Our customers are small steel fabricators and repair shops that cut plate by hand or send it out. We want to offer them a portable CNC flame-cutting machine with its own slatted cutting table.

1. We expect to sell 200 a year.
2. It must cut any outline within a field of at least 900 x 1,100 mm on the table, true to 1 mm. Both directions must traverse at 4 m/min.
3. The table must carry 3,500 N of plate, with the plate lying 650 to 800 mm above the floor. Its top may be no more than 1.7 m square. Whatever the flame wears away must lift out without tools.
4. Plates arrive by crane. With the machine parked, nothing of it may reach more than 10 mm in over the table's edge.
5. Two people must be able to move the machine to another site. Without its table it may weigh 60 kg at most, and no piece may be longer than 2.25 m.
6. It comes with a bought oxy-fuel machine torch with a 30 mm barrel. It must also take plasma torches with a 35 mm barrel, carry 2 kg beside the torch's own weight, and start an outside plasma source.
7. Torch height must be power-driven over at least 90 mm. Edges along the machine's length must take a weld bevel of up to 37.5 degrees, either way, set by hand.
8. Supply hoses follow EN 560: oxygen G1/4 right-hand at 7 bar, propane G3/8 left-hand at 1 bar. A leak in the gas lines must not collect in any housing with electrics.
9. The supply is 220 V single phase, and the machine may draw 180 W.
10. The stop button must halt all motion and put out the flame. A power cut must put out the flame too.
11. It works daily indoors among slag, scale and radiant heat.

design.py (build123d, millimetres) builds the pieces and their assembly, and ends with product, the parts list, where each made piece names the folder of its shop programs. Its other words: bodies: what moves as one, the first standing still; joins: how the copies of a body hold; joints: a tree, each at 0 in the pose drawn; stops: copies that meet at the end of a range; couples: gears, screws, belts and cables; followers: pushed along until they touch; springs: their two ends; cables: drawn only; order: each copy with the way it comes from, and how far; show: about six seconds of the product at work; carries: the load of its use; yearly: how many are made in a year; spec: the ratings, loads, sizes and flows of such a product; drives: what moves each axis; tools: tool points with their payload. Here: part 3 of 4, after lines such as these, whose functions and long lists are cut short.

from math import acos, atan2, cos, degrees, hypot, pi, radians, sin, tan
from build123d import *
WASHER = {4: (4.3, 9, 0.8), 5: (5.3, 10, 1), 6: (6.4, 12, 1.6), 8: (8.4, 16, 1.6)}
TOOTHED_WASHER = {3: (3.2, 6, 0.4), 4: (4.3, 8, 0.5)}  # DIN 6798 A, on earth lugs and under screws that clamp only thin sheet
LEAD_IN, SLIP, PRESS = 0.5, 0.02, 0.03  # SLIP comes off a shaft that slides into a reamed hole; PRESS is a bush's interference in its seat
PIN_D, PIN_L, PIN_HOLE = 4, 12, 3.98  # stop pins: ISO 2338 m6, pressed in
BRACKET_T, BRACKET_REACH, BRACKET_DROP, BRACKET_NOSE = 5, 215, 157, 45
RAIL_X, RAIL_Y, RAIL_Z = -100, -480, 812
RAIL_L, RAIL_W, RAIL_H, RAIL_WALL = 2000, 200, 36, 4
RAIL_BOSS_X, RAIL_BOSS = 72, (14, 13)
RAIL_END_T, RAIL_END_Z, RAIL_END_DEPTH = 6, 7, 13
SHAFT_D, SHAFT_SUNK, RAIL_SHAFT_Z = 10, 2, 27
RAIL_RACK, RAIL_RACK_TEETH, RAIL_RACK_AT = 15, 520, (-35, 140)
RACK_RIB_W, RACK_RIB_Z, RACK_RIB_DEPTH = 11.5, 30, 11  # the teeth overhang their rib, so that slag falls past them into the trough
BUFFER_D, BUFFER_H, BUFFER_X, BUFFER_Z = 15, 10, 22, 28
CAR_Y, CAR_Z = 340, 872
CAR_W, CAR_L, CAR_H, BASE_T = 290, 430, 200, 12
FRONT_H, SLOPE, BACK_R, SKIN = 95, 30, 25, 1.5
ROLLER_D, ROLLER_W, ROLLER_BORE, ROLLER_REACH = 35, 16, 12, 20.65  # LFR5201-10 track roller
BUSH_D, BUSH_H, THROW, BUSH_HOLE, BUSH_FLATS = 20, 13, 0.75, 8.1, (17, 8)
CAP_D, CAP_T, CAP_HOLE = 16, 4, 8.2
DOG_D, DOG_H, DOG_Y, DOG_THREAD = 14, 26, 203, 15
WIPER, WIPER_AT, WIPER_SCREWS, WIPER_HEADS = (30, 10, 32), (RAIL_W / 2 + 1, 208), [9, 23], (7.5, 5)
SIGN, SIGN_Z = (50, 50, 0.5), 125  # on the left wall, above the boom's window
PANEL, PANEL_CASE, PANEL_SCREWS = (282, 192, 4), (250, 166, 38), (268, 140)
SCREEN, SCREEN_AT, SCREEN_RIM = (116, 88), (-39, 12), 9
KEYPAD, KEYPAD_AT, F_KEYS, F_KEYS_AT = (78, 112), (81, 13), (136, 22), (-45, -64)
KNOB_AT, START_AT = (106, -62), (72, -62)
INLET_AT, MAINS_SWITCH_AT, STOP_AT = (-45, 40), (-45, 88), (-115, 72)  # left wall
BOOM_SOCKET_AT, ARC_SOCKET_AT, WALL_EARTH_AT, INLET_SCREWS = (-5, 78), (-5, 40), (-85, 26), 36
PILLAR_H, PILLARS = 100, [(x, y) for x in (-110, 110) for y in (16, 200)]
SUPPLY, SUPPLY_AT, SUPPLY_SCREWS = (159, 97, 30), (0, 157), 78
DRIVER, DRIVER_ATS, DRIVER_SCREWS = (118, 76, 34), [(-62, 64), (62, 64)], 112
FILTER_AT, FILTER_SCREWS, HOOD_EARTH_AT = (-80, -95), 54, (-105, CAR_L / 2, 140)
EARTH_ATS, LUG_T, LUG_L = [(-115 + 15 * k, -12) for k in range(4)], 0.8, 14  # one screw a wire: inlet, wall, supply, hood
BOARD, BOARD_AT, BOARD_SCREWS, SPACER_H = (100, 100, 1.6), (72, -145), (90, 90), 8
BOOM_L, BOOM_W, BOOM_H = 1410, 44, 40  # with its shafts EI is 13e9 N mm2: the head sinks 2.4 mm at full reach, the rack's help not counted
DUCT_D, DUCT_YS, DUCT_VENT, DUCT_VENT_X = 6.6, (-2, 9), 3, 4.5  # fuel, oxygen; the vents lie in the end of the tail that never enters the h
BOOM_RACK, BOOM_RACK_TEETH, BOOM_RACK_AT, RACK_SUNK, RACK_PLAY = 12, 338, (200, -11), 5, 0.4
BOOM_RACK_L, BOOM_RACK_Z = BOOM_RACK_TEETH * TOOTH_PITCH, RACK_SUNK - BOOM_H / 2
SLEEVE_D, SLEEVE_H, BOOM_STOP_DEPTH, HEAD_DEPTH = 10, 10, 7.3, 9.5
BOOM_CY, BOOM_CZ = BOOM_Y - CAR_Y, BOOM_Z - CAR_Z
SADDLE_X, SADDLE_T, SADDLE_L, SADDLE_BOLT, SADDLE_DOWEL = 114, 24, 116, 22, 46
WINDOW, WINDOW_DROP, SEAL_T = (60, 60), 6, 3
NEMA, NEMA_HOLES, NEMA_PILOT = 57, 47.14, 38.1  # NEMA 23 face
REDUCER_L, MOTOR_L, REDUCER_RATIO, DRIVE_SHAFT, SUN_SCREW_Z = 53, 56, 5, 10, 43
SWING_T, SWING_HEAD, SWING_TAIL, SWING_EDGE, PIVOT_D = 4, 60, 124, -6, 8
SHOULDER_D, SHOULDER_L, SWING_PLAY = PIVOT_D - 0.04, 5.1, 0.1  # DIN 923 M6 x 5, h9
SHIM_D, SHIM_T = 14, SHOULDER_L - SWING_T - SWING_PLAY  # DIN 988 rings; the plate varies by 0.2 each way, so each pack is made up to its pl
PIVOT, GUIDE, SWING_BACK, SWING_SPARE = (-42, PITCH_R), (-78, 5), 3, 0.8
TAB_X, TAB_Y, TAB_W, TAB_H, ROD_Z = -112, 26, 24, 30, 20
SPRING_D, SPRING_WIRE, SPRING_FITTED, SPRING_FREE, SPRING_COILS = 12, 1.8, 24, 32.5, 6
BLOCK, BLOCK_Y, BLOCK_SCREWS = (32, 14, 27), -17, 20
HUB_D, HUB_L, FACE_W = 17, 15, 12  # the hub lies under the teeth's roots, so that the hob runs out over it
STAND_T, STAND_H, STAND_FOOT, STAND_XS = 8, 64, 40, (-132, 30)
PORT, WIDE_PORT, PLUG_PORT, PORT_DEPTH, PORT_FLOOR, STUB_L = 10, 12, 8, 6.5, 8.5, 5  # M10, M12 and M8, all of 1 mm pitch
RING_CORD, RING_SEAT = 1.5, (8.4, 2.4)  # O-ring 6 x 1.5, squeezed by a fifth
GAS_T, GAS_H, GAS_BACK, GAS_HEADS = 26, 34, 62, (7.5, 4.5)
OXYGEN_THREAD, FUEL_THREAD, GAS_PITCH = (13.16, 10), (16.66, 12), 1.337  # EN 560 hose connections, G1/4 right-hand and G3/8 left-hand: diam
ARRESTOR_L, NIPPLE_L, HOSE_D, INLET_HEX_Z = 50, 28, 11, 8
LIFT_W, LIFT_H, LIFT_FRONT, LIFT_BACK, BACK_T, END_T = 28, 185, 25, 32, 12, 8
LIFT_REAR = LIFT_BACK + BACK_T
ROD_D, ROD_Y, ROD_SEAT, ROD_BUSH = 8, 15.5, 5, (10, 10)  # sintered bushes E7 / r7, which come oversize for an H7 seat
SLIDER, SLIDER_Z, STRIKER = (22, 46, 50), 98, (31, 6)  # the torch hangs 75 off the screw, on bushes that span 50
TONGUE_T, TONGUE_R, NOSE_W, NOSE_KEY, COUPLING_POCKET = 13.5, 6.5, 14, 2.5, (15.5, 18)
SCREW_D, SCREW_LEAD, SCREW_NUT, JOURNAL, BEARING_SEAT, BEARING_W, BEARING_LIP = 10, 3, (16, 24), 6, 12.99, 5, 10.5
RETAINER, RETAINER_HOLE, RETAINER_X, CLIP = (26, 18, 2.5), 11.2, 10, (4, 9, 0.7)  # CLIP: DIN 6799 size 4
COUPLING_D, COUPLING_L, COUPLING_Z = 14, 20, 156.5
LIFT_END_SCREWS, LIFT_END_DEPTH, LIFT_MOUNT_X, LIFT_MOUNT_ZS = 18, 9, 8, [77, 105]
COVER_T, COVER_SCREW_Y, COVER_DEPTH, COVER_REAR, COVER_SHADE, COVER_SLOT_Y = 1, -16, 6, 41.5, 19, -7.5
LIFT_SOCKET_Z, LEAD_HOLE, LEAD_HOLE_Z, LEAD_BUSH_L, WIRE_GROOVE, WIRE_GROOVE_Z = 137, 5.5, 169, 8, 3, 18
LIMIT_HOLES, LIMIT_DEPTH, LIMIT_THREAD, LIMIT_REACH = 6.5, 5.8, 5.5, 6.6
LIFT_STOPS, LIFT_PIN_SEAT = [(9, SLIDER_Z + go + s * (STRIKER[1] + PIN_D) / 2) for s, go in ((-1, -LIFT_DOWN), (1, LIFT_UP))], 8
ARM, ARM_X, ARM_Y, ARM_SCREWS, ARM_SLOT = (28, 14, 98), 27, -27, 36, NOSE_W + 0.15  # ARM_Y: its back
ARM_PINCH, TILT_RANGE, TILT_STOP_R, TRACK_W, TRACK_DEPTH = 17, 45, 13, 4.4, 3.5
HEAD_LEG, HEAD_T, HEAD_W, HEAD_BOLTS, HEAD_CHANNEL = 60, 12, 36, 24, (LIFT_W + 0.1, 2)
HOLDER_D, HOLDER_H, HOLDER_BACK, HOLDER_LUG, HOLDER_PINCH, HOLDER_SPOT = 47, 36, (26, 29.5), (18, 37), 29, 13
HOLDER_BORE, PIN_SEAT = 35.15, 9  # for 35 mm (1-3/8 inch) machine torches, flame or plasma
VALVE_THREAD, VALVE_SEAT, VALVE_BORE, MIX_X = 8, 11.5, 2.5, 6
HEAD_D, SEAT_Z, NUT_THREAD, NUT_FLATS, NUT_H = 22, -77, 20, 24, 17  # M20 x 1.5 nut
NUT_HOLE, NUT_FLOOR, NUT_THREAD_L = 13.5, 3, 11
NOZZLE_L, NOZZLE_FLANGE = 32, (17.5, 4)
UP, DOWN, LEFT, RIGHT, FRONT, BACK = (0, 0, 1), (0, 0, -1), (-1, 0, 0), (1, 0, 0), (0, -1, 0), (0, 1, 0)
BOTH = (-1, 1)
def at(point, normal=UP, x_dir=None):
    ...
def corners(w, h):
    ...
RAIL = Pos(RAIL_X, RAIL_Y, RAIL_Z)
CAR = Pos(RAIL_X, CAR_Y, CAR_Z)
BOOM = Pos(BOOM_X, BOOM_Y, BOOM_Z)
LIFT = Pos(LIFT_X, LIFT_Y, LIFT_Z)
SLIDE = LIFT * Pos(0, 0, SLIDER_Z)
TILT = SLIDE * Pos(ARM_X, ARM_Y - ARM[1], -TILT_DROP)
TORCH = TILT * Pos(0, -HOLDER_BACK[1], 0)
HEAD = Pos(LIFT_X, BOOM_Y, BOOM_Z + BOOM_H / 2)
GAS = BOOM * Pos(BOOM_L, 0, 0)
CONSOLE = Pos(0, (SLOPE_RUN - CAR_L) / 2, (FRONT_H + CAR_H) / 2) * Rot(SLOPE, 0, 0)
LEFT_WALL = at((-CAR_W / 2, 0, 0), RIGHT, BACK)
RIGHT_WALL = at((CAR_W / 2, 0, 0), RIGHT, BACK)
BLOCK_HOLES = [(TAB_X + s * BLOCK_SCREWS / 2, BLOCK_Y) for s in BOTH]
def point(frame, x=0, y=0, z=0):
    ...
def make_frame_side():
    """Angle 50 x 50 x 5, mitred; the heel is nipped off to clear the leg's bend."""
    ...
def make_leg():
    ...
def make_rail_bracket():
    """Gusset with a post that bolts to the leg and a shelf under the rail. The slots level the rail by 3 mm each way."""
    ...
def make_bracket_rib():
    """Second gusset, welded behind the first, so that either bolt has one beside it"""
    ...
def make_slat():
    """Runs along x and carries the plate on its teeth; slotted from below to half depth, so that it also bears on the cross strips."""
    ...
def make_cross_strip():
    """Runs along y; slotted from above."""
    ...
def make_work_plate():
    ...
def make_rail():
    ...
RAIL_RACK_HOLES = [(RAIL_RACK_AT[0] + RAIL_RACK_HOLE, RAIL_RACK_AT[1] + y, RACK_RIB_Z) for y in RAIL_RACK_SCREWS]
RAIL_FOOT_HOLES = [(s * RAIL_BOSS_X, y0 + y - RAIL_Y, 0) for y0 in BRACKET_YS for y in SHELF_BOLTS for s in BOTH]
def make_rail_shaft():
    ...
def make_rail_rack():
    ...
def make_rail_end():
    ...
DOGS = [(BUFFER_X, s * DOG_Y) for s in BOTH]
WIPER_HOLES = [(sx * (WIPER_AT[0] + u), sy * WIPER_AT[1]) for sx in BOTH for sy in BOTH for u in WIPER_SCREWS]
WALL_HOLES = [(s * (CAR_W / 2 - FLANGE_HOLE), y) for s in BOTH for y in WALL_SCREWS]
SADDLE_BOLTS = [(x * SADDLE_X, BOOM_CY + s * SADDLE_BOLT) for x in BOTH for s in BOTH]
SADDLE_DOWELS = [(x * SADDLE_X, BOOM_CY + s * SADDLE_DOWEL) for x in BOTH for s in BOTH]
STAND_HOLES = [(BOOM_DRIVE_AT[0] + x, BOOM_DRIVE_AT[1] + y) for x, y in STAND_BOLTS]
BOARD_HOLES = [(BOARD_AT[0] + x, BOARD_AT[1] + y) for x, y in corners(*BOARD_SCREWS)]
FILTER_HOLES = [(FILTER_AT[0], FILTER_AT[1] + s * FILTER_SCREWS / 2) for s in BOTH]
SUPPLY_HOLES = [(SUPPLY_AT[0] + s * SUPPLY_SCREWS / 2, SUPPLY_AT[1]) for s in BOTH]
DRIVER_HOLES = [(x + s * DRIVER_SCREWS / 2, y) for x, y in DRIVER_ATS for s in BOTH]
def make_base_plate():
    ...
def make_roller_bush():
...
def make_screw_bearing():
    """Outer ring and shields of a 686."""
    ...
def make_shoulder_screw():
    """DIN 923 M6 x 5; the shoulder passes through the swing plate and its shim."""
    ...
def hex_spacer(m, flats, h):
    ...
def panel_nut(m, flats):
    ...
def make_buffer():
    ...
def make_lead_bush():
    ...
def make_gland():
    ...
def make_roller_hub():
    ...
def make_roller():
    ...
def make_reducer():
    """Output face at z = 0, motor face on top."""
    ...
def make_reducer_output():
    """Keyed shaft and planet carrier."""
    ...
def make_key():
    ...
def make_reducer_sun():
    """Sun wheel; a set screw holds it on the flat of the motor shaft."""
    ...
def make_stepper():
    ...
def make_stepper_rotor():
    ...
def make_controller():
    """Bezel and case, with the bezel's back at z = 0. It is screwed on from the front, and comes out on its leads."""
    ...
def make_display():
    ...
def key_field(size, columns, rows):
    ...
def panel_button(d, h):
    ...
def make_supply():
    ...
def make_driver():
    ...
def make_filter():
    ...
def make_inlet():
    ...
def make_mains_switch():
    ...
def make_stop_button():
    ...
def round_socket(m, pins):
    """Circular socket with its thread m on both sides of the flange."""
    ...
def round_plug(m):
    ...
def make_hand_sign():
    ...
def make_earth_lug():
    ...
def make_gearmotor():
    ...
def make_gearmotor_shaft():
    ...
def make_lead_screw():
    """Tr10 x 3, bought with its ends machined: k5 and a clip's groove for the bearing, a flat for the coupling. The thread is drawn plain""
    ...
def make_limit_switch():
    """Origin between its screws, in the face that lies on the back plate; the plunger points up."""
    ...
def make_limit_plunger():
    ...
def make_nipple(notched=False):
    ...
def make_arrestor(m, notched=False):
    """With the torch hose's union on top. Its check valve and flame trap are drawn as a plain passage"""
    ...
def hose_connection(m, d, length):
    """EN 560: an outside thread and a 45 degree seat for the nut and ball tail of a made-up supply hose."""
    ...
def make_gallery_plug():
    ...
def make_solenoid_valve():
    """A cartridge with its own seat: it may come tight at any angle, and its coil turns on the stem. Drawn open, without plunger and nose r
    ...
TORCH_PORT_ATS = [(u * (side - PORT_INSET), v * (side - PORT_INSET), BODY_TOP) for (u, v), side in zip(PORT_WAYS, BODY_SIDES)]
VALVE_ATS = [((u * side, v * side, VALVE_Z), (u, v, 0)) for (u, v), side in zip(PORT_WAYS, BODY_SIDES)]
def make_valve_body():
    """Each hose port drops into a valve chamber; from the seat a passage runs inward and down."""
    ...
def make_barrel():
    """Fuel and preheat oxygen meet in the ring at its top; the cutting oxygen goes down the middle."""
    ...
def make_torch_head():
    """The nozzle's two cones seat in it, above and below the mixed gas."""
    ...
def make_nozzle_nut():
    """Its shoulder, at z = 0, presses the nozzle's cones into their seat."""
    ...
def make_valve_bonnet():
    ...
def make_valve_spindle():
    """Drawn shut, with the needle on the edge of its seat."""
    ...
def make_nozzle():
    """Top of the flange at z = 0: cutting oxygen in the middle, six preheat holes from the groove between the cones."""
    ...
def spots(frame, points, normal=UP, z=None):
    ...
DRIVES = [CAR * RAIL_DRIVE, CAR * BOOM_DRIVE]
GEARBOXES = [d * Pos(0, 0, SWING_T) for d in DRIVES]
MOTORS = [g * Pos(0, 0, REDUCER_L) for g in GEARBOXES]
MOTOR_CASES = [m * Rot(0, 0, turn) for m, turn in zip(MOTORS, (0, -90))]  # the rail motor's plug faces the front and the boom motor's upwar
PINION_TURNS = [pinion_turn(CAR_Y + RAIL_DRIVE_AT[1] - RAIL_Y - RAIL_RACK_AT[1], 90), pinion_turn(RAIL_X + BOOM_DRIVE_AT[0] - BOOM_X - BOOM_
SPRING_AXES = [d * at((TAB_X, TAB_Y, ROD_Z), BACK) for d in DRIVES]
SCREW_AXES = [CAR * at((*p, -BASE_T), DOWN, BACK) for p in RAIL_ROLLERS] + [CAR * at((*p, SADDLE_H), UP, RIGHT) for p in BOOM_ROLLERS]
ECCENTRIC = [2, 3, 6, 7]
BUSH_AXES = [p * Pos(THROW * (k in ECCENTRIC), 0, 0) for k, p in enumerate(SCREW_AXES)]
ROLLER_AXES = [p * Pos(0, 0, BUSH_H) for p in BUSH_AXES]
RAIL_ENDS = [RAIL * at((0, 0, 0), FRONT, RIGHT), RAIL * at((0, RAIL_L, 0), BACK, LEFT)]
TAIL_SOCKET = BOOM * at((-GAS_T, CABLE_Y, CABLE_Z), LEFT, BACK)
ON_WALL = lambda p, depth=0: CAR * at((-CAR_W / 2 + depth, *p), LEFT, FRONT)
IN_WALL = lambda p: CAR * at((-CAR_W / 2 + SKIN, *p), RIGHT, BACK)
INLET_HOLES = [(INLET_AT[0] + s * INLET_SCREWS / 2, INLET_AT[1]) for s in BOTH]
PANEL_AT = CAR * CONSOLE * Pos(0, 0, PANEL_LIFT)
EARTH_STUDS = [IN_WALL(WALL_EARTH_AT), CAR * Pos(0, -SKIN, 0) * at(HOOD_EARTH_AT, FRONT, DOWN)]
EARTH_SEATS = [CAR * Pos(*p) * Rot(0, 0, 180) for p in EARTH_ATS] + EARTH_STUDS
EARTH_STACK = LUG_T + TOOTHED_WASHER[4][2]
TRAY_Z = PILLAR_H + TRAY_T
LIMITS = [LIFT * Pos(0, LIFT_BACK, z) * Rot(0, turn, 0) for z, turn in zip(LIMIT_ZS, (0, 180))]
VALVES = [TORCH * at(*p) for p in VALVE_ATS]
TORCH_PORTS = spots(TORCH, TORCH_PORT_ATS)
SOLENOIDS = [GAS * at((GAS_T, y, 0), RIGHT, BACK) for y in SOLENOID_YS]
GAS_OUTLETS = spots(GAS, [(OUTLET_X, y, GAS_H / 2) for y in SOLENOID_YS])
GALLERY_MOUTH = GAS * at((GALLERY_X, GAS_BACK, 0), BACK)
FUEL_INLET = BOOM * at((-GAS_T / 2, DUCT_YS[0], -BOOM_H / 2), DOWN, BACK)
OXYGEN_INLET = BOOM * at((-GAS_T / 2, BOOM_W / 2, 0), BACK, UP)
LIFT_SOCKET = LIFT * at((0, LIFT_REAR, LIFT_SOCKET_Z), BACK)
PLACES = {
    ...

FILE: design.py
    "Rail": [RAIL],
    "Rail screw": spots(RAIL * Pos(0, 0, -BRACKET_T), RAIL_FOOT_HOLES, DOWN),
    "Rail shaft": spots(RAIL, [(s * (RAIL_W / 2 - SHAFT_SUNK), 0, RAIL_SHAFT_Z) for s in (1, -1)], BACK),
    "Rail rack": [RAIL * at((*RAIL_RACK_AT, RACK_RIB_Z + RAIL_RACK / 2), RIGHT, BACK)],
    "Rail rack screw": spots(RAIL * Pos(0, 0, RAIL_RACK), RAIL_RACK_HOLES),
    "Rail end": RAIL_ENDS,
    "Rail end screw": [e * Pos(s * RAIL_BOSS_X, RAIL_END_Z, RAIL_END_T) for e in RAIL_ENDS for s in BOTH],
    "Buffer": [RAIL * at((BUFFER_X, y, BUFFER_Z), way) for y, way in ((0, BACK), (RAIL_L, FRONT))],
    "Base plate": [CAR],
    "Roller bush": [p for k, p in enumerate(BUSH_AXES) if k not in ECCENTRIC],
    "Eccentric bush": [BUSH_AXES[k] for k in ECCENTRIC],
    "Roller hub": ROLLER_AXES,
    "Roller": ROLLER_AXES,
    "Roller cap": [p * Pos(0, 0, BUSH_H + ROLLER_W) for p in SCREW_AXES],
    "Roller screw": [p * Pos(0, 0, BUSH_H + ROLLER_W + CAP_T) for p in SCREW_AXES],
    "Stop dog": spots(CAR, DOGS, z=-BASE_T),
    "Dog screw": spots(CAR, DOGS, z=0),
    "Shaft wiper": [CAR * Pos(sx * WIPER_AT[0], sy * WIPER_AT[1], -BASE_T) * Rot(0, 0, 90 - 90 * sx) for sx in BOTH for sy in BOTH],
    "Wiper screw": spots(CAR, WIPER_HOLES, DOWN, WIPER_HEADS[1] - BASE_T - WIPER[2]),
    "Dowel": spots(CAR, SADDLE_DOWELS, z=-8),
    "Saddle": [CAR * Pos(s * SADDLE_X, BOOM_CY, 0) for s in BOTH],
    "Saddle screw": spots(CAR, SADDLE_BOLTS, DOWN, -BASE_T),
    "Drive bracket": [DRIVES[1]],
    "Drive bracket screw": spots(CAR, STAND_HOLES, z=STAND_T),
    "Swing plate": DRIVES,
    "Shoulder screw": [d * Pos(*p, 0) for d in DRIVES for p in (PIVOT, GUIDE)],
    "Swing shim": [d * Pos(*p, SHOULDER_L - SHIM_T) for d in DRIVES for p in (PIVOT, GUIDE)],
    "Reducer": GEARBOXES,
    "Reducer output": [g * turn for g, turn in zip(GEARBOXES, PINION_TURNS)],
    "Reducer sun": GEARBOXES,
    "Reducer screw": [p for d in DRIVES for p in spots(d, corners(NEMA_HOLES, NEMA_HOLES), DOWN, 0)],
    "Key": [g * turn for g, turn in zip(GEARBOXES, PINION_TURNS)],
    "Pinion": [d * turn for d, turn in zip(DRIVES, PINION_TURNS)],
    "Pinion set screw": [d * turn * at((0, (DRIVE_SHAFT - SLIP) / 2 + 4, -HUB_L / 2), BACK) for d, turn in zip(DRIVES, PINION_TURNS)],
    "Sun set screw": [g * at((0, 8.7, SUN_SCREW_Z), BACK) for g in GEARBOXES],
    "Stepper": MOTOR_CASES,
    "Stepper rotor": MOTORS,
    "Stepper screw": [p for m in MOTORS for p in spots(m, corners(NEMA_HOLES, NEMA_HOLES), z=5)],
    "Spring block": [d * Pos(TAB_X, BLOCK_Y, 0) for d in DRIVES],
    "Spring block screw": [p for d in DRIVES for p in spots(d, BLOCK_HOLES, z=BLOCK[2])],
    "Mesh spring": SPRING_AXES,
    "Spring washer": [p * Pos(0, 0, SPRING_FITTED) for p in SPRING_AXES],
    "Spring screw": [p * Pos(0, 0, SPRING_FITTED + WASHER[6][2]) for p in SPRING_AXES],
    "Spring lock nut": [d * at((TAB_X, BLOCK_Y + BLOCK[1] / 2, ROD_Z), BACK) for d in DRIVES],
    "Left wall": [CAR * LEFT_WALL],
    "Right wall": [CAR * RIGHT_WALL],
    "Clinch nut": [CAR * at((s * HOOD_X, y + SKIN * u, z + SKIN * v), (0, u, v)) for s in BOTH for _, (u, v), _, nuts in WALL_FLANGES for y, z in nuts],
    "Wall screw": spots(CAR, WALL_HOLES, DOWN, -BASE_T),
    "Boom wiper": [CAR * at((x, BOOM_CY, BOOM_CZ), RIGHT, BACK) for x in (SKIN - CAR_W / 2, CAR_W / 2 - SKIN - SEAL_T)],
    "Hood": [CAR],
    "Hood washer": [p for way, points in HOOD_HOLES.items() for p in spots(CAR, points, way)],
    "Controller": [PANEL_AT],
    "Display": [PANEL_AT * Pos(*SCREEN_AT)],
    "Keypad": [PANEL_AT * Pos(*KEYPAD_AT)],
    "Function keys": [PANEL_AT * Pos(*F_KEYS_AT)],
    "Feed knob": [PANEL_AT * Pos(*KNOB_AT)],
    "Start button": [PANEL_AT * Pos(*START_AT)],
    "Panel gasket": [CAR * CONSOLE],
    "Controller nut": spots(CAR * CONSOLE, corners(*PANEL_SCREWS), DOWN, -SKIN),
    "Controller screw": spots(PANEL_AT, corners(*PANEL_SCREWS), z=PANEL[2]),
    "Inlet": [ON_WALL(INLET_AT)],
    "Inlet screw": [ON_WALL(p, -3) for p in INLET_HOLES],
    "Inlet nut": [IN_WALL(p) for p in INLET_HOLES],
    "Mains switch": [ON_WALL(MAINS_SWITCH_AT)],
    "Stop button": [ON_WALL(STOP_AT)],
    "Stop button nut": [IN_WALL(STOP_AT)],
    "Boom socket": [ON_WALL(BOOM_SOCKET_AT), TAIL_SOCKET],
    "Boom plug": [ON_WALL(BOOM_SOCKET_AT), TAIL_SOCKET],
    "Arc socket": [ON_WALL(ARC_SOCKET_AT)],
    "Hand sign": [ON_WALL((BOOM_CY, SIGN_Z))],
    "Socket nut": [IN_WALL(BOOM_SOCKET_AT), IN_WALL(ARC_SOCKET_AT)],
    "Mains filter": [CAR * Pos(*FILTER_AT)],
    "Filter washer": spots(CAR, FILTER_HOLES, z=1),
    "Earth lug": EARTH_SEATS,
    "Earth washer": [p * Pos(0, 0, LUG_T) for p in EARTH_SEATS],
    "Earth screw": [*spots(CAR, EARTH_ATS, z=EARTH_STACK), *[p * at((0, 0, -SKIN), DOWN) for p in EARTH_STUDS]],
    "Earth nut": [p * Pos(0, 0, EARTH_STACK) for p in EARTH_STUDS],
    "Board spacer": spots(CAR, BOARD_HOLES, z=0),
    "Relay board": [CAR * Pos(*BOARD_AT, SPACER_H)],
    "Board screw": spots(CAR, BOARD_HOLES, z=SPACER_H + BOARD[2]),
    "Pillar": spots(CAR, PILLARS, z=0),
    "Tray": [CAR * Pos(0, 0, TRAY_Z)],
    "Tray washer": spots(CAR, PILLARS, z=TRAY_Z),
    "Power supply": [CAR * Pos(*SUPPLY_AT, TRAY_Z)],
    "Supply washer": spots(CAR, SUPPLY_HOLES, DOWN, PILLAR_H),
    "Stepper driver": [CAR * Pos(*p, TRAY_Z) for p in DRIVER_ATS],
    "Driver nut": spots(CAR, DRIVER_HOLES, DOWN, PILLAR_H),
    "Driver screw": spots(CAR, DRIVER_HOLES, z=TRAY_Z + 3),
    "Boom": [BOOM],
    "Boom shaft": spots(BOOM, [(0, s * (BOOM_W / 2 - SHAFT_SUNK), 0) for s in BOTH], RIGHT),
    "Boom rack": [BOOM * at((*BOOM_RACK_AT, BOOM_RACK_Z), DOWN, RIGHT)],
    "Boom rack screw": spots(BOOM, BOOM_RACK_HOLES),
    "Stop sleeve": spots(BOOM, BOOM_STOP_HOLES, DOWN),
    "Stop screw": spots(BOOM * Pos(0, 0, -SLEEVE_H), BOOM_STOP_HOLES, DOWN),
    "Gland": spots(BOOM, [GLAND_HOLE]),
    "Gas tube": spots(BOOM, [(-TUBE_OUT, y, 0) for y in DUCT_YS], RIGHT),
    "Tube ring": [BOOM * at((x + s * RING_SEAT[1] / 2, y, 0), (-s, 0, 0)) for x, s in ((0, -1), (BOOM_L, 1)) for y in DUCT_YS],
    "Inlet block": [BOOM],
    "Gas block": [GAS],
    "Boom end screw": spots(BOOM, [(GAS_HEADS[1] - GAS_T, *p) for p in TAIL_SCREWS], LEFT) + spots(GAS, [(GAS_T - GAS_HEADS[1], *p) for p in TIP_SCREWS], RIGHT),
    "Fuel inlet": [FUEL_INLET],
    "Oxygen inlet": [OXYGEN_INLET],
    "Gallery plug": [GALLERY_MOUTH],
    "Solenoid valve": SOLENOIDS,
    "Fuel arrestor": GAS_OUTLETS[:1],
    "Flashback arrestor": GAS_OUTLETS[1:],
    "Hose nipple": TORCH_PORTS[::2],
    "Fuel nipple": [TORCH_PORTS[1]],
    "Port seal": [*TORCH_PORTS, *GAS_OUTLETS[1:], OXYGEN_INLET],
    "Wide port seal": [*SOLENOIDS, GAS_OUTLETS[0], FUEL_INLET],
    "Head bracket": [HEAD],
    "Head bolt": spots(BOOM * Pos(0, 0, HEAD_T), BOOM_HEAD_HOLES),
    "Lifter back": [LIFT],
    "Lead bush": spots(LIFT, [(0, LIFT_REAR, LEAD_HOLE_Z)], BACK),
    "Lifter screw": spots(HEAD, BRACKET_LIFT_HOLES, BACK),
    "Lifter foot": [LIFT],
    "Lifter top": [LIFT * Pos(0, 0, LIFT_H - END_T)],
    "Lifter end screw": spots(LIFT, [(s * LIFT_END_SCREWS / 2, LIFT_REAR, z) for z in END_ZS for s in BOTH], BACK),
    "Lifter rod": spots(LIFT, [(0, s * ROD_Y, END_T - ROD_SEAT) for s in BOTH]),
    "Lifter cover": [LIFT],
    "Side cover": [LIFT],
    "Cover washer": [LIFT * at((s * (LIFT_W / 2 + COVER_T), *p), (s, 0, 0)) for s in (1, -1) for p in COVER_HOLES],
    "Screw bearing": [LIFT * Pos(0, 0, END_T - BEARING_W)],
    "Bearing retainer": [LIFT * Pos(0, 0, END_T)],
    "Retainer screw": spots(LIFT, RETAINER_HOLES, DOWN, 0),
    "Screw clip": [LIFT * Pos(0, 0, END_T - BEARING_W - CLIP[2])],
    "Lead screw": [LIFT],
    "Coupling": [LIFT * Pos(0, 0, COUPLING_Z)],
    "Coupling screw": spots(LIFT, [(6.5, 0, COUPLING_Z + COUPLING_L * k / 4) for k in (1, 3)], RIGHT),
    "Gearmotor": [LIFT * Pos(0, 0, LIFT_H)],
    "Gearmotor screw": spots(LIFT, GEARMOTOR_HOLES, DOWN, LIFT_H - END_T),
    "Limit switch": LIMITS,
    "Limit screw": [p * at((s * LIMIT_HOLES / 2, -LIMIT_DEPTH, 0), FRONT) for p in LIMITS for s in BOTH],
    "Lifter socket": [LIFT_SOCKET],
    "Slider": [SLIDE],
    "Screw nut": [SLIDE * Pos(0, 0, -SLIDER[2] / 2)],
    "Rod bush": spots(SLIDE, [(0, s * ROD_Y, z) for z in (-SLIDER[2] / 2, SLIDER[2] / 2 - ROD_BUSH[1]) for s in BOTH]),
    "Torch arm": [TILT],
    "Arm screw": spots(SLIDE, [(ARM_X, TONGUE_T - SLIDER[1] / 2, z) for z in ARM_HOLE_ZS], BACK),
    "Tilt screw": spots(TILT, [(ARM[0] / 2, ARM[1] / 2, -ARM_PINCH)], RIGHT),
    "Tilt pin": [TILT * at((0, 0, 0), BACK)],
    "Stop pin": [TILT * at((0, -PIN_SEAT, TILT_STOP_R), BACK), *spots(LIFT, [(x, LIFT_BACK + LIFT_PIN_SEAT, z) for x, z in LIFT_STOPS], FRONT)],
    "Torch holder": [TORCH],
    "Holder screw": spots(TORCH, [(HOLDER_LUG[0] / 2 - 1, -HOLDER_PINCH, 0)], RIGHT),
    "Nozzle": [TORCH * Pos(0, 0, SEAT_Z)],
    "Nozzle nut": [TORCH * Pos(0, 0, SEAT_Z - NOZZLE_FLANGE[1])],
    "Valve bonnet": VALVES,
}
for name, twin in {
    "Screw bearing inner": "Screw bearing", "Gearmotor shaft": "Gearmotor", "Limit plunger": "Limit switch", "Lifter plug": "Lifter socket", "Valve spindle": "Valve bonnet",
    "Plug seal": "Gallery plug", "Torch sleeve": "Torch holder", "Valve body": "Torch holder", "Barrel": "Torch holder", "Torch head": "Torch holder",
}.items():
    PLACES[name] = PLACES[twin]
for name, m in {"Hood": 4, "Filter": 4, "Tray": 4, "Supply": 3, "Cover": 3}.items():  # these screws stand on their lock washers
    PLACES[f"{name} screw"] = [place * Pos(0, 0, TOOTHED_WASHER[m][2]) for place in PLACES[f"{name} washer"]]


def placed(name, piece):
    return [place * piece for place in PLACES[name]]


if __name__ == "__main__":
    assembly = Compound(children=[
        *placed("Frame side", make_frame_side()),  # Frame side
        *placed("Leg", make_leg()),  # Leg
        *placed("Rail bracket", make_rail_bracket()),  # Rail bracket
        *placed("Bracket rib", make_bracket_rib()),  # Bracket rib
        *placed("Leg bolt", hex_bolt(8, 20)),  # Leg bolt
        *placed("Bracket bolt", hex_bolt(8, 25)),  # Bracket bolt
        *placed("Bracket washer", ring(*WASHER[8])),  # Bracket washer
        *placed("Leg nut", hex_nut(8)),  # Leg nut
        *placed("Cross strip", make_cross_strip()),  # Cross strip
        *placed("Slat", make_slat()),  # Slat
        *placed("Work plate", make_work_plate()),  # Work plate
        *placed("Rail", make_rail()),  # Rail
        *placed("Rail screw", cap_screw(6, 16)),  # Rail screw
        *placed("Rail shaft", make_rail_shaft()),  # Rail shaft
        *placed("Rail rack", make_rail_rack()),  # Rail rack
        *placed("Rail rack screw", sunk_screw(5, 25)),  # Rail rack screw
        *placed("Rail end", make_rail_end()),  # Rail end
        *placed("Rail end screw", sunk_screw(5, 16)),  # Rail end screw
        *placed("Buffer", make_buffer()),  # Buffer
        *placed("Base plate", make_base_plate()),  # Base plate
        *placed("Roller bush", make_roller_bush()),  # Roller bush
        *placed("Eccentric bush", make_eccentric_bush()),  # Eccentric bush
        *placed("Roller hub", make_roller_hub()),  # Roller hub
        *placed("Roller", make_roller()),  # Roller
        *placed("Roller cap", make_roller_cap()),  # Roller cap
        *placed("Roller screw", cap_screw(8, 45)),  # Roller screw
        *placed("Stop dog", make_stop_dog()),  # Stop dog
        *placed("Dog screw", cap_screw(6, 25)),  # Dog screw
        *placed("Shaft wiper", make_shaft_wiper()),  # Shaft wiper
        *placed("Wiper screw", cap_screw(4, 35)),  # Wiper screw
        *placed("Dowel", dowel_pin(6, 16)),  # Dowel
        *placed("Saddle", make_saddle()),  # Saddle
        *placed("Saddle screw", cap_screw(8, 25)),  # Saddle screw
        *placed("Drive bracket", make_drive_bracket()),  # Drive bracket
        *placed("Drive bracket screw", cap_screw(6, 20)),  # Drive bracket screw
        *placed("Swing plate", make_swing_plate()),  # Swing plate
        *placed("Swing shim", ring(PIVOT_D + 0.1, SHIM_D, SHIM_T)),  # Swing shim
        *placed("Shoulder screw", make_shoulder_screw()),  # Shoulder screw

        *placed("Reducer", make_reducer()),  # Reducer
        *placed("Reducer output", make_reducer_output()),  # Reducer output
        *placed("Reducer sun", make_reducer_sun()),  # Reducer sun
        *placed("Reducer screw", sunk_screw(4, 12)),  # Reducer screw
        *placed("Key", make_key()),  # Key
        *placed("Pinion", make_pinion()),  # Pinion
        *placed("Pinion set screw", set_screw(4, 4)),  # Pinion set screw
        *placed("Sun set screw", set_screw(4, 6)),  # Sun set screw
        *placed("Stepper", make_stepper()),  # Stepper
        *placed("Stepper rotor", make_stepper_rotor()),  # Stepper rotor
        *placed("Stepper screw", cap_screw(4, 12)),  # Stepper screw
        *placed("Spring block", make_spring_block()),  # Spring block
        *placed("Spring block screw", cap_screw(5, 35)),  # Spring block screw
        *placed("Mesh spring", make_mesh_spring()),  # Mesh spring
        *placed("Spring washer", ring(*WASHER[6])),  # Spring washer
        *placed("Spring screw", hex_bolt(6, 80)),  # Spring screw
        *placed("Spring lock nut", hex_nut(6)),  # Spring lock nut
        *placed("Left wall", make_left_wall()),  # Left wall
        *placed("Right wall", make_right_wall()),  # Right wall
        *placed("Clinch nut", clinch_nut(4)),  # Clinch nut
        *placed("Wall screw", cap_screw(4, 16)),  # Wall screw
        *placed("Boom wiper", make_boom_wiper()),  # Boom wiper
        *placed("Hand sign", make_hand_sign()),  # Hand sign
        *placed("Hood", make_hood()),  # Hood
        *placed("Hood washer", ring(*TOOTHED_WASHER[4])),  # Hood washer
        *placed("Hood screw", button_screw(4, 8)),  # Hood screw
        *placed("Controller", make_controller()),  # Controller
        *placed("Display", make_display()),  # Display
        *placed("Keypad", key_field(KEYPAD, 4, 7)),  # Keypad
        *placed("Function keys", key_field(F_KEYS, 8, 1)),  # Function keys
        *placed("Feed knob", panel_button(22, 12)),  # Feed knob
        *placed("Start button", panel_button(20, 4)),  # Start button
        *placed("Panel gasket", make_panel_gasket()),  # Panel gasket
        *placed("Controller nut", clinch_nut(4)),  # Controller nut
        *placed("Controller screw", button_screw(4, 10)),  # Controller screw
        *placed("Inlet", make_inlet()),  # Inlet
        *placed("Inlet screw", button_screw(3, 8)),  # Inlet screw
        *placed("Inlet nut", clinch_nut(3)),  # Inlet nut
        *placed("Mains switch", make_mains_switch()),  # Mains switch
        *placed("Stop button", make_stop_button()),  # Stop button
        *placed("Stop button nut", panel_nut(22, 25)),  # Stop button nut
        *placed("Boom socket", round_socket(16, 5)),  # Boom socket
        *placed("Boom plug", round_plug(16)),  # Boom plug
        *placed("Arc socket", round_socket(16, 2)),  # Arc socket
        *placed("Socket nut", panel_nut(16, 19)),  # Socket nut
        *placed("Mains filter", make_filter()),  # Mains filter
        *placed("Filter washer", ring(*TOOTHED_WASHER[4])),  # Filter washer
        *placed("Filter screw", button_screw(4, 8)),  # Filter screw
        *placed("Earth washer", ring(*TOOTHED_WASHER[4])),  # Earth washer
        *placed("Earth lug", make_earth_lug()),  # Earth lug
        *placed("Earth screw", button_screw(4, 8)),  # Earth screw
        *placed("Earth nut", hex_nut(4)),  # Earth nut
        *placed("Board spacer", hex_spacer(3, 5.5, SPACER_H)),  # Board spacer
        *placed("Relay board", make_relay_board()),  # Relay board
        *placed("Board screw", button_screw(3, 6)),  # Board screw
        *placed("Pillar", hex_spacer(4, 8, PILLAR_H)),  # Pillar
        *placed("Tray", make_tray()),  # Tray
        *placed("Tray washer", ring(*TOOTHED_WASHER[4])),  # Tray washer
        *placed("Tray screw", button_screw(4, 8)),  # Tray screw
        *placed("Power supply", make_supply()),  # Power supply
        *placed("Supply washer", ring(*TOOTHED_WASHER[3])),  # Supply washer
        *placed("Supply screw", button_screw(3, 5)),  # Supply screw
        *placed("Stepper driver", make_driver()),  # Stepper driver
        *placed("Driver nut", clinch_nut(3)),  # Driver nut
        *placed("Driver screw", button_screw(3, 8)),  # Driver screw
        *placed("Boom", make_boom()),  # Boom
        *placed("Boom shaft", make_boom_shaft()),  # Boom shaft
        *placed("Boom rack", make_boom_rack()),  # Boom rack
        *placed("Boom rack screw", sunk_screw(4, 40)),  # Boom rack screw
        *placed("Stop sleeve", ring(5.3, SLEEVE_D, SLEEVE_H)),  # Stop sleeve
        *placed("Stop screw", button_screw(5, 16)),  # Stop screw
        *placed("Gland", make_gland()),  # Gland
        *placed("Gas tube", make_gas_tube()),  # Gas tube
        *placed("Tube ring", make_tube_ring()),  # Tube ring
        *placed("Inlet block", make_inlet_block()),  # Inlet block
        *placed("Gas block", make_gas_block()),  # Gas block
        *placed("Boom end screw", cap_screw(4, 30)),  # Boom end screw
        *placed("Fuel inlet", hose_connection(WIDE_PORT, *FUEL_THREAD)),  # Fuel inlet
        *placed("Oxygen inlet", hose_connection(PORT, *OXYGEN_THREAD)),  # Oxygen inlet
        *placed("Gallery plug", make_gallery_plug()),  # Gallery plug
        *placed("Plug seal", port_seal(PLUG_PORT)),  # Plug seal
        *placed("Solenoid valve", make_solenoid_valve()),  # Solenoid valve
        *placed("Fuel arrestor", make_arrestor(WIDE_PORT, notched=True)),  # Fuel arrestor
        *placed("Flashback arrestor", make_arrestor(PORT)),  # Flashback arrestor
        *placed("Hose nipple", make_nipple()),  # Hose nipple
        *placed("Fuel nipple", make_nipple(notched=True)),  # Fuel nipple
        *placed("Port seal", port_seal(PORT)),  # Port seal
        *placed("Wide port seal", port_seal(WIDE_PORT)),  # Wide port seal
        *placed("Head bracket", make_head_bracket()),  # Head bracket
        *placed("Head bolt", cap_screw(4, 20)),  # Head bolt
        *placed("Lifter back", make_lifter_back()),  # Lifter back
        *placed("Lead bush", make_lead_bush()),  # Lead bush
        *placed("Lifter screw", button_screw(5, 20)),  # Lifter screw
        *placed("Lifter foot", make_lifter_foot()),  # Lifter foot
        *placed("Lifter top", make_lifter_top()),  # Lifter top
        *placed("Lifter end screw", button_screw(3, 20)),  # Lifter end screw
        *placed("Lifter rod", make_lifter_rod()),  # Lifter rod
        *placed("Lifter cover", make_lifter_cover()),  # Lifter cover
        *placed("Side cover", make_side_cover()),  # Side cover
        *placed("Cover washer", ring(*TOOTHED_WASHER[3])),  # Cover washer
        *placed("Cover screw", button_screw(3, 6)),  # Cover screw
        *placed("Screw bearing", make_screw_bearing()),  # Screw bearing
        *placed("Bearing retainer", make_bearing_retainer()),  # Bearing retainer
        *placed("Retainer screw", button_screw(3, 12)),  # Retainer screw
        *placed("Screw clip", make_screw_clip()),  # Screw clip
        *placed("Lead screw", make_lead_screw()),  # Lead screw
        *placed("Coupling", make_coupling()),  # Coupling
        *placed("Coupling screw", set_screw(3, 4)),  # Coupling screw
        *placed("Gearmotor", make_gearmotor()),  # Gearmotor
        *placed("Gearmotor screw", button_screw(3, 12)),  # Gearmotor screw
        *placed("Limit switch", make_limit_switch()),  # Limit switch
        *placed("Limit screw", cap_screw(2, 10)),  # Limit screw
        *placed("Lifter socket", round_socket(8, 4)),  # Lifter socket
        *placed("Slider", make_slider()),  # Slider
        *placed("Screw nut", ring(SCREW_D, *SCREW_NUT)),  # Screw nut
        *placed("Rod bush", ring(ROD_D + 0.04, ROD_BUSH[0] + PRESS, ROD_BUSH[1])),  # Rod bush
        *placed("Torch arm", make_torch_arm()),  # Torch arm
        *placed("Arm screw", cap_screw(5, 30)),  # Arm screw
        *placed("Tilt screw", cap_screw(5, 25)),  # Tilt screw
        *placed("Tilt pin", make_tilt_pin()),  # Tilt pin
        *placed("Stop pin", dowel_pin(PIN_D, PIN_L)),  # Stop pin
        *placed("Torch holder", make_torch_holder()),  # Torch holder
        *placed("Holder screw", cap_screw(6, 20)),  # Holder screw
        *placed("Torch sleeve", make_torch_sleeve()),  # Torch sleeve
        *placed("Nozzle", make_nozzle()),  # Nozzle
        *placed("Nozzle nut", make_nozzle_nut()),  # Nozzle nut
        *placed("Valve bonnet", make_valve_bonnet()),  # Valve bonnet
        *placed("Screw bearing inner", ring(6, 8.2, 5)),  # Screw bearing inner
        *placed("Gearmotor shaft", make_gearmotor_shaft()),  # Gearmotor shaft
        *placed("Limit plunger", make_limit_plunger()),  # Limit plunger
        *placed("Lifter plug", round_plug(8)),  # Lifter plug
        *placed("Valve spindle", make_valve_spindle()),  # Valve spindle
        *placed("Valve body", make_valve_body()),  # Valve body
        *placed("Barrel", make_barrel()),  # Barrel
        *placed("Torch head", make_torch_head()),  # Torch head
    ])


# ================================================================ the product
def copies(name, *numbers):
    return [f"{name}-{k}" for k in numbers or range(1, len(PLACES[name]) + 1)]


def every(*names):
    return [copy for name in names for copy in copies(name)]


def axis_of(place):
    return [round(v, 6) for v in place.z_axis.direction]


def put(names, way=None, travel=60):
    step = {"put": names if isinstance(names, list) else [names]}
    return step | {"from": list(way), "travel": travel} if way else step


def fit(name, *numbers, travel=45):
    """Steps that bring these copies in along their own axes, one step for each direction."""
    ways = {}
    for copy in copies(name, *numbers):
        ways.setdefault(tuple(axis_of(PLACES[name][int(copy.rpartition("-")[2]) - 1])), []).append(copy)
    return [put(names, way, travel) for way, names in ways.items()]


def group(name, *steps):
    return {"group": name, "steps": list(steps)}


def fit_with(washer, screw, *numbers, travel=45):
    """Steps that slip each washer onto its screw, and bring the two in as one."""
    steps = []
    for k in numbers or range(1, len(PLACES[screw]) + 1):
        name, way = f"{screw.lower()} {k}", axis_of(PLACES[screw][k - 1])
        steps += [group(name, put(f"{screw}-{k}"), put(f"{washer}-{k}", [-v for v in way], 20)), put(f"@{name}", way, travel)]
    return steps


def joint(name, kind, parent, place, **more):
    return {"name": name, "type": kind, "on": parent, "moves": name, "at": list(point(place)), "axis": axis_of(place), **more}


def thread(male, d, pitch, start, way, length):
    return {"male": male, "d": d, "pitch": pitch, "from": list(start), "to": [a + b * length for a, b in zip(start, way)]}


def stub(m):
    return thread(True, m, 1, O, DOWN, STUB_L)


def hose_thread(d, length):
    return thread(True, d, GAS_PITCH, (0, 0, INLET_HEX_Z + length), DOWN, length)


def made(material, finish, *names):
    return {name: {"folder": name.lower().replace(" ", "_"), "material": material, "finish": finish} for name in names}


def standard(size, *names, finish="zinc steel"):
    return {name: {"bought": size, "finish": finish} for name in names}


def unit(what, material, finish, grams, *threads):
    return {"bought": what, "material": material, "finish": finish, "grams": grams} | ({"threads": list(threads)} if threads else {})


def lead(d, colour, body, frame, *points):
    """A cable on one body; a point of six numbers carries its direction."""
    turn = Location((0, 0, 0), frame.orientation)
    return {"d": d, "finish": f"{colour} rubber", "through": [[body, list(point(frame, *p[:3]))] + ([list(point(turn, *p[3:]))] if p[3:] else []) for p in points]}


def spliced(first, *more):
    return first | {"through": [p for part in (first, *more) for p in part["through"]]}


BLUE, BLACK = "#2b7fa3 paint", "blackened steel"
O = (0, 0, 0)
CONTROLLER = "CNC cutting controller 24 V 12 W with 5.7 inch display and keypad"
STEPPER, REDUCER = "stepper motor NEMA 23, 57 x 56, 1.26 N m, 2.8 A", "planetary reducer NEMA 23, 5:1, keyed 10 mm shaft"
GEARMOTOR, LEAD_SCREW = "DC gear motor 28 mm, 24 V 10 W, 6:1, 500 rpm", "lead screw Tr10 x 3 with bronze nut"
TRACK_ROLLER, MACHINE_TORCH = "track roller bearing LFR5201-10, sealed", "oxy-fuel machine cutting torch, 30 mm barrel, three needle valves"
LIMIT_SWITCH = "sealed long-stroke microswitch 30 V 2 A, normally closed, with bypass diode"  # the diode is soldered across its tags and not drawn
NEMA_THREADS = [thread(False, 4, 0.7, (*p, z), way, 10) for p in corners(NEMA_HOLES, NEMA_HOLES) for z, way in ((0, UP), (REDUCER_L, DOWN))]
AXES = ["rail", "boom"]

PIECES = {
    **made("mild steel S235", BLUE, "Frame side", "Leg"),
    **made("structural steel S355", BLUE, "Rail bracket", "Bracket rib"),
    **made("mild steel S235", "#4a4a4e steel", "Slat", "Cross strip"),
    **made("steel DC01", BLUE, "Left wall", "Right wall", "Hood"),
    **made("galvanised steel DX51D", "zinc steel", "Tray"),
    **made("mild steel S235", "zinc steel", "Swing plate"),
    **made("aluminium 6063-T6", "aluminium", "Rail", "Boom", "Drive bracket"),
    **made("aluminium 6061-T6", "aluminium", "Rail end", "Base plate", "Saddle", "Spring block", "Head bracket"),
    **made("aluminium 6061-T6", "aluminium", "Lifter back", "Lifter foot", "Lifter top", "Slider", "Torch arm", "Torch holder", "Torch sleeve"),
    **made("hardened shaft steel", "chrome", "Rail shaft", "Boom shaft", "Lifter rod"),
    **made("steel C45", "#4a4a4e steel", "Rail rack", "Boom rack"),
    **made("steel C45", BLACK, "Pinion"),
    **made("free-cutting steel 11SMnPb30", BLACK, "Roller bush", "Eccentric bush", "Roller cap", "Stop dog", "Coupling", "Tilt pin"),
    **made("spring steel", BLACK, "Mesh spring"),
    **made("stainless steel 304", "stainless steel", "Lifter cover", "Side cover", "Bearing retainer", "Gas tube"),
    **made("acetal (POM)", "black plastic", "Shaft wiper"),
    **made("rubber NBR", "black rubber", "Boom wiper", "Panel gasket"),
    **made("FR4", "green plastic", "Relay board"),
    **made("brass C360", "nickel", "Inlet block", "Gas block"),
    **standard("ISO4017 M8x20", "Leg bolt"),
    **standard("ISO4017 M8x25", "Bracket bolt"),
    **standard("ISO7089 M8", "Bracket washer"),
    **standard("ISO7089 M6", "Spring washer"),
    **standard("ISO4032 M8", "Leg nut"),
    **standard("ISO4032 M6", "Spring lock nut"),
    **standard("ISO4032 M4", "Earth nut"),
    **standard("ISO4762 M8x45", "Roller screw"),
    **standard("ISO4762 M8x25", "Saddle screw"),
    **standard("ISO4017 M6x80", "Spring screw"),
    **standard("ISO4762 M6x25", "Dog screw"),
    **standard("ISO4762 M6x20", "Drive bracket screw"),
    **standard("ISO4762 M6x20", "Holder screw"),  # tightened to 3 N m
    **standard("ISO4762 M6x16", "Rail screw"),
    **standard("ISO4762 M5x35", "Spring block screw"),
    **standard("ISO4762 M5x30", "Arm screw"),
    **standard("ISO4762 M5x25", "Tilt screw"),  # tightened to 2 N m
    **standard("ISO10642 M5x25", "Rail rack screw", finish=BLACK),
    **standard("ISO4762 M4x35", "Wiper screw"),
    **standard("ISO4762 M4x30", "Boom end screw"),
    **standard("ISO4762 M4x20", "Head bolt"),
    **standard("ISO4762 M4x16", "Wall screw"),
    **standard("ISO4762 M4x12", "Stepper screw"),
    **standard("ISO4762 M2x10", "Limit screw"),
    **standard("ISO10642 M5x16", "Rail end screw"),
    **standard("ISO10642 M4x40", "Boom rack screw"),
    **standard("ISO10642 M4x12", "Reducer screw"),
    **standard("ISO7380 M5x20", "Lifter screw"),
    **standard("ISO7380 M5x16", "Stop screw"),
    **standard("ISO7380 M4x10", "Controller screw"),
    **standard("ISO7380 M4x8", "Hood screw", "Filter screw", "Earth screw", "Tray screw"),
    **standard("ISO7380 M3x20", "Lifter end screw"),
    **standard("ISO7380 M3x12", "Gearmotor screw", "Retainer screw"),
    **standard("ISO7380 M3x8", "Inlet screw", "Driver screw"),
    **standard("ISO7380 M3x6", "Board screw", "Cover screw"),
    **standard("ISO7380 M3x5", "Supply screw"),  # the supply takes 3 mm of screw at most
    **standard("ISO4026 M4x6", "Sun set screw", finish=BLACK),
    **standard("ISO4026 M4x4", "Pinion set screw", finish=BLACK),
    **standard("ISO4026 M3x4", "Coupling screw", finish=BLACK),
    **standard("ISO2338 6x16", "Dowel", finish="steel"),
    **standard("ISO2338 4x12", "Stop pin", finish="steel"),
    **standard("CLINCH M4", "Clinch nut", "Controller nut"),
    **standard("CLINCH M3", "Inlet nut", "Driver nut"),
    **standard("BEARING 686", "Screw bearing", "Screw bearing inner", finish="steel"),
    **standard("DIN6799 4", "Screw clip", finish=BLACK),
    **standard("GLAND M12", "Gland", finish="black plastic"),  # with an insert for two cables
    "Tube ring": {"bought": "ORING 6x1.5", "material": "rubber FKM", "finish": "black rubber"},
    **standard("SWITCH rocker", "Mains switch", finish="black plastic"),
    "Work plate": {"bought": "hot-rolled steel plate 700 x 1250 x 6", "material": "mild steel S235", "finish": "#94806c paint", "prop": True},
    "Buffer": unit("rubber buffer 15 x 10 with M4 stud", "rubber", "black rubber", 5, thread(True, 4, 0.7, O, DOWN, 5)),
    "Stop sleeve": unit("round spacer 5.3 x 10 x 10", "steel", "zinc steel", 4.4),
    "Roller hub": unit(TRACK_ROLLER, "bearing steel 100Cr6", "steel", 18),
    "Roller": unit(TRACK_ROLLER, "bearing steel 100Cr6", "steel", 55),
    "Shoulder screw": unit("shoulder screw DIN 923 M6 x 5", "steel", "zinc steel", 6.4, thread(True, 6, 1, O, DOWN, 9)),
    "Swing shim": unit("shim rings DIN 988 8 x 14, pack of 0.7 to 1.3 chosen at assembly", "spring steel", "steel", 0.8),  # drawn as one ring
    "Key": unit("parallel key DIN 6885 B 3 x 3 x 20", "steel C45", "steel", 1.4),
    "Reducer": unit(REDUCER, "steel", "aluminium", 620, *NEMA_THREADS),
    "Reducer output": unit(REDUCER, "steel", "steel", 230),
    "Reducer sun": unit(REDUCER, "steel", "steel", 40, thread(False, 4, 0.7, (0, 9.9, SUN_SCREW_Z), FRONT, 6.7)),
    "Stepper": unit(STEPPER, "steel", "black paint", 480),
    "Stepper rotor": unit(STEPPER, "steel", "steel", 220),
    "Stepper driver": unit("stepper driver DM542, 24 V 4.2 A", "aluminium", "black paint", 280),
    "Power supply": unit("enclosed power supply 230 V to 24 V 6.5 A 156 W with insulating terminal cover", "aluminium", "aluminium", 480, *[thread(False, 3, 0.5, (s * SUPPLY_SCREWS / 2, 0, 0), UP, 5) for s in BOTH]),
    "Mains filter": unit("mains filter 250 V 6 A", "steel", "zinc steel", 70),
    "Inlet": unit("IEC C14 inlet 250 V with T3.15A fuse and cord lock", "PA6 V0", "black plastic", 18),
    "Earth lug": unit("ring terminal M4", "copper", "tin", 1),
    "Hand sign": unit("adhesive warning sign ISO 7010 W024, crushing of hands, 50 x 50", "PC", "#f0c020 plastic", 1.5),
    **{f"{name} washer": unit("serrated lock washer DIN 6798 A 4.3", "spring steel", "zinc steel", 0.14) for name in ("Earth", "Hood", "Filter", "Tray")},  # drawn flat
    **{f"{name} washer": unit("serrated lock washer DIN 6798 A 3.2", "spring steel", "zinc steel", 0.06) for name in ("Supply", "Cover")},  # drawn flat
    "Stop button": unit("emergency stop button 22 mm, latching, two break contacts 24 V 10 A", "PA6 V0", "red plastic", 45, thread(True, 22, 1, O, DOWN, 10)),
    "Stop button nut": unit("panel nut M22 x 1", "brass", "nickel", 4, thread(False, 22, 1, O, UP, 3)),
    "Boom socket": unit("circular socket GX16, 5 pins 5 A", "zinc", "nickel", 9, thread(True, 16, 1, O, DOWN, 7), thread(True, 16, 1, (0, 0, 8), DOWN, 6)),
    "Arc socket": unit("circular socket GX16, 2 pins 7 A", "zinc", "nickel", 9, thread(True, 16, 1, O, DOWN, 7)),
    "Boom plug": unit("circular plug GX16, 5 pins 5 A, keyed", "zinc", "dark grey plastic", 16, thread(False, 16, 1, (0, 0, 3), UP, 5)),
    "Socket nut": unit("panel nut M16 x 1", "brass", "nickel", 3, thread(False, 16, 1, O, UP, 3)),
    "Lifter socket": unit("circular socket M8, 4 pins 3 A", "brass", "nickel", 4, thread(True, 8, 1, O, DOWN, 7), thread(True, 8, 1, (0, 0, 8), DOWN, 6)),
    "Lifter plug": unit("circular plug M8, 4 pins 3 A, keyed", "PA6", "black plastic", 6, thread(False, 8, 1, (0, 0, 3), UP, 5)),
    "Board spacer": unit("hexagon spacer M3 x 8, male and female", "brass", "brass", 1.6, thread(True, 3, 0.5, O, DOWN, 6), thread(False, 3, 0.5, (0, 0, SPACER_H), DOWN, 7)),
    "Pillar": unit("hexagon spacer M4 x 100, male and female", "steel", "zinc steel", 42, thread(True, 4, 0.7, O, DOWN, 8), thread(False, 4, 0.7, (0, 0, PILLAR_H), DOWN, 10)),
    "Controller": unit(CONTROLLER, "aluminium", "#c4c8c8 paint", 1300),
    "Display": unit(CONTROLLER, "glass", "#5f86bf plastic", 120),
    "Keypad": unit(CONTROLLER, "PC", "#56565c plastic", 20),
    "Function keys": unit(CONTROLLER, "PC", "#56565c plastic", 8),
    "Feed knob": unit(CONTROLLER, "aluminium", "aluminium", 10),
    "Start button": unit(CONTROLLER, "PC", "#b98a90 plastic", 2),
    "Lead bush": unit("cable grommet bush for a 5.5 mm hole", "PA6", "black plastic", 0.1),
    "Gearmotor": unit(GEARMOTOR, "steel", "black paint", 170, *[thread(False, 3, 0.5, (*p, 0), UP, 6) for p in GEARMOTOR_HOLES]),
    "Gearmotor shaft": unit(GEARMOTOR, "steel", "steel", 12),
    "Lead screw": unit(LEAD_SCREW, "steel C45", "steel", 80),
    "Screw nut": unit(LEAD_SCREW, "phosphor bronze", "bronze", 26),
    "Rod bush": unit("sintered bronze bush 8 E7 x 10 r7 x 10", "sintered bronze", "bronze", 1.9),
    "Limit switch": unit(LIMIT_SWITCH, "PBT-GF30", "green plastic", 1),
    "Limit plunger": unit(LIMIT_SWITCH, "acetal (POM)", "red plastic", 0.05),
    "Oxygen inlet": unit("oxygen hose connection EN 560 G1/4 right-hand, M10 x 1 stub", "brass", "brass", 24, stub(PORT), hose_thread(*OXYGEN_THREAD)),
    "Fuel inlet": unit("fuel gas hose connection EN 560 G3/8 left-hand, M12 x 1 stub", "brass", "brass", 30, stub(WIDE_PORT), hose_thread(*FUEL_THREAD)),
    "Gallery plug": unit("screw plug DIN 908 M8 x 1", "brass", "brass", 5, stub(PLUG_PORT)),
    "Solenoid valve": unit("cartridge solenoid valve M12 x 1 for oxygen and fuel gas, 24 V 4 W, normally shut, 10 bar", "brass", "nickel", 85, stub(WIDE_PORT)),
    "Flashback arrestor": unit("oxygen flashback arrestor M10 x 1, right-hand union for 6 mm hose", "brass", "nickel", 75, stub(PORT)),
    "Fuel arrestor": unit("fuel gas flashback arrestor M12 x 1, left-hand union for 6 mm hose", "brass", "nickel", 75, stub(WIDE_PORT)),
    "Hose nipple": unit("oxygen hose union M10 x 1, right-hand nut, crimped ferrule for 6 mm hose", "brass", "brass", 24, stub(PORT)),
    "Fuel nipple": unit("fuel gas hose union M10 x 1, left-hand nut, crimped ferrule for 6 mm hose", "brass", "brass", 24, stub(PORT)),
    "Plug seal": unit("sealing ring DIN 7603 A 8 x 11.5 x 1", "copper", "copper", 0.45),
    "Port seal": unit("sealing ring DIN 7603 A 10 x 13.5 x 1", "copper", "copper", 0.55),
    "Wide port seal": unit("sealing ring DIN 7603 A 12 x 15.5 x 1.5", "copper", "copper", 0.95),
    "Valve body": unit(
        MACHINE_TORCH, "brass", "nickel", 300,
        *[thread(False, PORT, 1, p, DOWN, PORT_DEPTH) for p in TORCH_PORT_ATS], *[thread(False, VALVE_THREAD, 1, p, [-v for v in way], PORT_DEPTH) for p, way in VALVE_ATS],
    ),
    "Barrel": unit(MACHINE_TORCH, "brass", "nickel", 160),
    "Torch head": unit(MACHINE_TORCH, "brass", "nickel", 150, thread(True, NUT_THREAD, 1.5, (0, 0, SEAT_Z + 0.5), UP, NUT_THREAD_L)),
    "Valve bonnet": unit(MACHINE_TORCH, "brass", "nickel", 7, thread(True, VALVE_THREAD, 1, O, DOWN, 5.5), thread(False, 4, 0.7, O, UP, 7)),
    "Valve spindle": unit(MACHINE_TORCH, "brass", "nickel", 14, thread(True, 4, 0.7, (0, 0, -5), UP, 13)),
    "Nozzle nut": unit("cutting nozzle nut M20 x 1.5", "brass", "nickel", 30, thread(False, NUT_THREAD, 1.5, O, UP, NUT_H - NUT_FLOOR)),
    "Nozzle": unit("oxy-fuel cutting nozzle no. 2, 30 degree cone seat", "copper", "nickel", 36),
}
PIECES["Spring block"]["threads"] = [thread(False, 6, 1, (0, BLOCK[1] / 2, ROD_Z), FRONT, BLOCK[1])]
for name in ("Rail", "Boom"):
    PIECES[name]["set"] = True  # the lips of the shafts' seats

ROLLERS = [f"{AXES[k // 4]} roller {k % 4 + 1}" for k in range(8)]
VALVE_NAMES, PLUNGERS = ["preheat valve", "fuel valve", "cutting valve"], ["lower limit", "upper limit"]
BODIES = {
    "table": every("Frame side", "Leg"),
    "carriage": every(
        "Base plate", "Roller bush", "Eccentric bush", "Roller hub", "Roller cap", "Roller screw", "Stop dog", "Dog screw", "Shaft wiper", "Wiper screw", "Dowel", "Saddle", "Saddle screw",
        "Drive bracket", "Drive bracket screw", "Swing shim", "Shoulder screw", "Spring block", "Spring block screw", "Mesh spring", "Spring washer", "Spring screw", "Spring lock nut",
        "Left wall", "Right wall", "Hand sign", "Clinch nut", "Wall screw", "Boom wiper", "Hood", "Hood screw", "Controller", "Display", "Keypad", "Function keys", "Feed knob", "Start button",
        "Panel gasket", "Controller nut", "Controller screw", "Earth washer", "Hood washer", "Filter washer", "Tray washer", "Supply washer",
        "Inlet", "Inlet screw", "Inlet nut", "Mains switch", "Stop button", "Stop button nut", "Arc socket", "Socket nut", "Mains filter", "Filter screw", "Earth lug", "Earth screw", "Earth nut",
        "Board spacer", "Relay board", "Board screw", "Pillar", "Tray", "Tray screw", "Power supply", "Supply screw", "Stepper driver", "Driver nut", "Driver screw",
    ) + ["Boom socket-1", "Boom plug-1"],
    "boom": every(
        "Boom", "Boom shaft", "Boom rack", "Boom rack screw", "Boom end screw", "Gland", "Head bracket", "Head bolt", "Stop sleeve", "Stop screw",
        "Gas tube", "Tube ring", "Inlet block", "Fuel inlet", "Oxygen inlet", "Gas block", "Gallery plug", "Plug seal", "Solenoid valve", "Fuel arrestor", "Flashback arrestor", "Wide port seal",
        "Lifter back", "Lead bush", "Lifter screw", "Lifter foot", "Lifter top", "Lifter end screw", "Lifter rod", "Lifter cover", "Side cover", "Cover washer", "Cover screw",
        "Screw bearing", "Bearing retainer", "Retainer screw", "Gearmotor", "Gearmotor screw", "Limit switch", "Limit screw", "Lifter socket", "Lifter plug",
    ) + ["Boom socket-2", "Boom plug-2", "Stop pin-2", "Stop pin-3", *copies("Port seal", 4, 5, 6)],
    "slider": every("Slider", "Screw nut", "Rod bush", "Torch arm", "Arm screw", "Tilt screw"),
    "torch": every("Torch holder", "Tilt pin", "Holder screw", "Torch sleeve", "Valve body", "Barrel", "Torch head", "Nozzle", "Nozzle nut", "Valve bonnet", "Hose nipple", "Fuel nipple")
    + ["Stop pin-1", *copies("Port seal", 1, 2, 3)],
    "lift screw": every("Lead screw", "Screw bearing inner", "Screw clip", "Coupling", "Coupling screw", "Gearmotor shaft"),
    **{name: [f"Roller-{k}"] for k, name in enumerate(ROLLERS, 1)},
    **{name: [f"Valve spindle-{k}"] for k, name in enumerate(VALVE_NAMES, 1)},
    **{name: [f"Limit plunger-{k}"] for k, name in enumerate(PLUNGERS, 1)},
}
FOUR = {1: (1, 2, 3, 4), 2: (5, 6, 7, 8)}
for k, name in enumerate(AXES, 1):
    BODIES[f"{name} swing"] = [f"Swing plate-{k}", f"Reducer-{k}", f"Stepper-{k}", *copies("Reducer screw", *FOUR[k]), *copies("Stepper screw", *FOUR[k])]
    BODIES[f"{name} pinion"] = [f"Pinion-{k}", f"Reducer output-{k}", f"Key-{k}", f"Pinion set screw-{k}"]
    BODIES[f"{name} rotor"] = [f"Stepper rotor-{k}", f"Reducer sun-{k}", f"Sun set screw-{k}"]

RAIL_END_GAP = RAIL_L / 2 - BUFFER_H - DOG_Y - DOG_D / 2
RAIL_RANGE = [RAIL_Y + RAIL_L / 2 - CAR_Y + s * RAIL_END_GAP for s in BOTH]
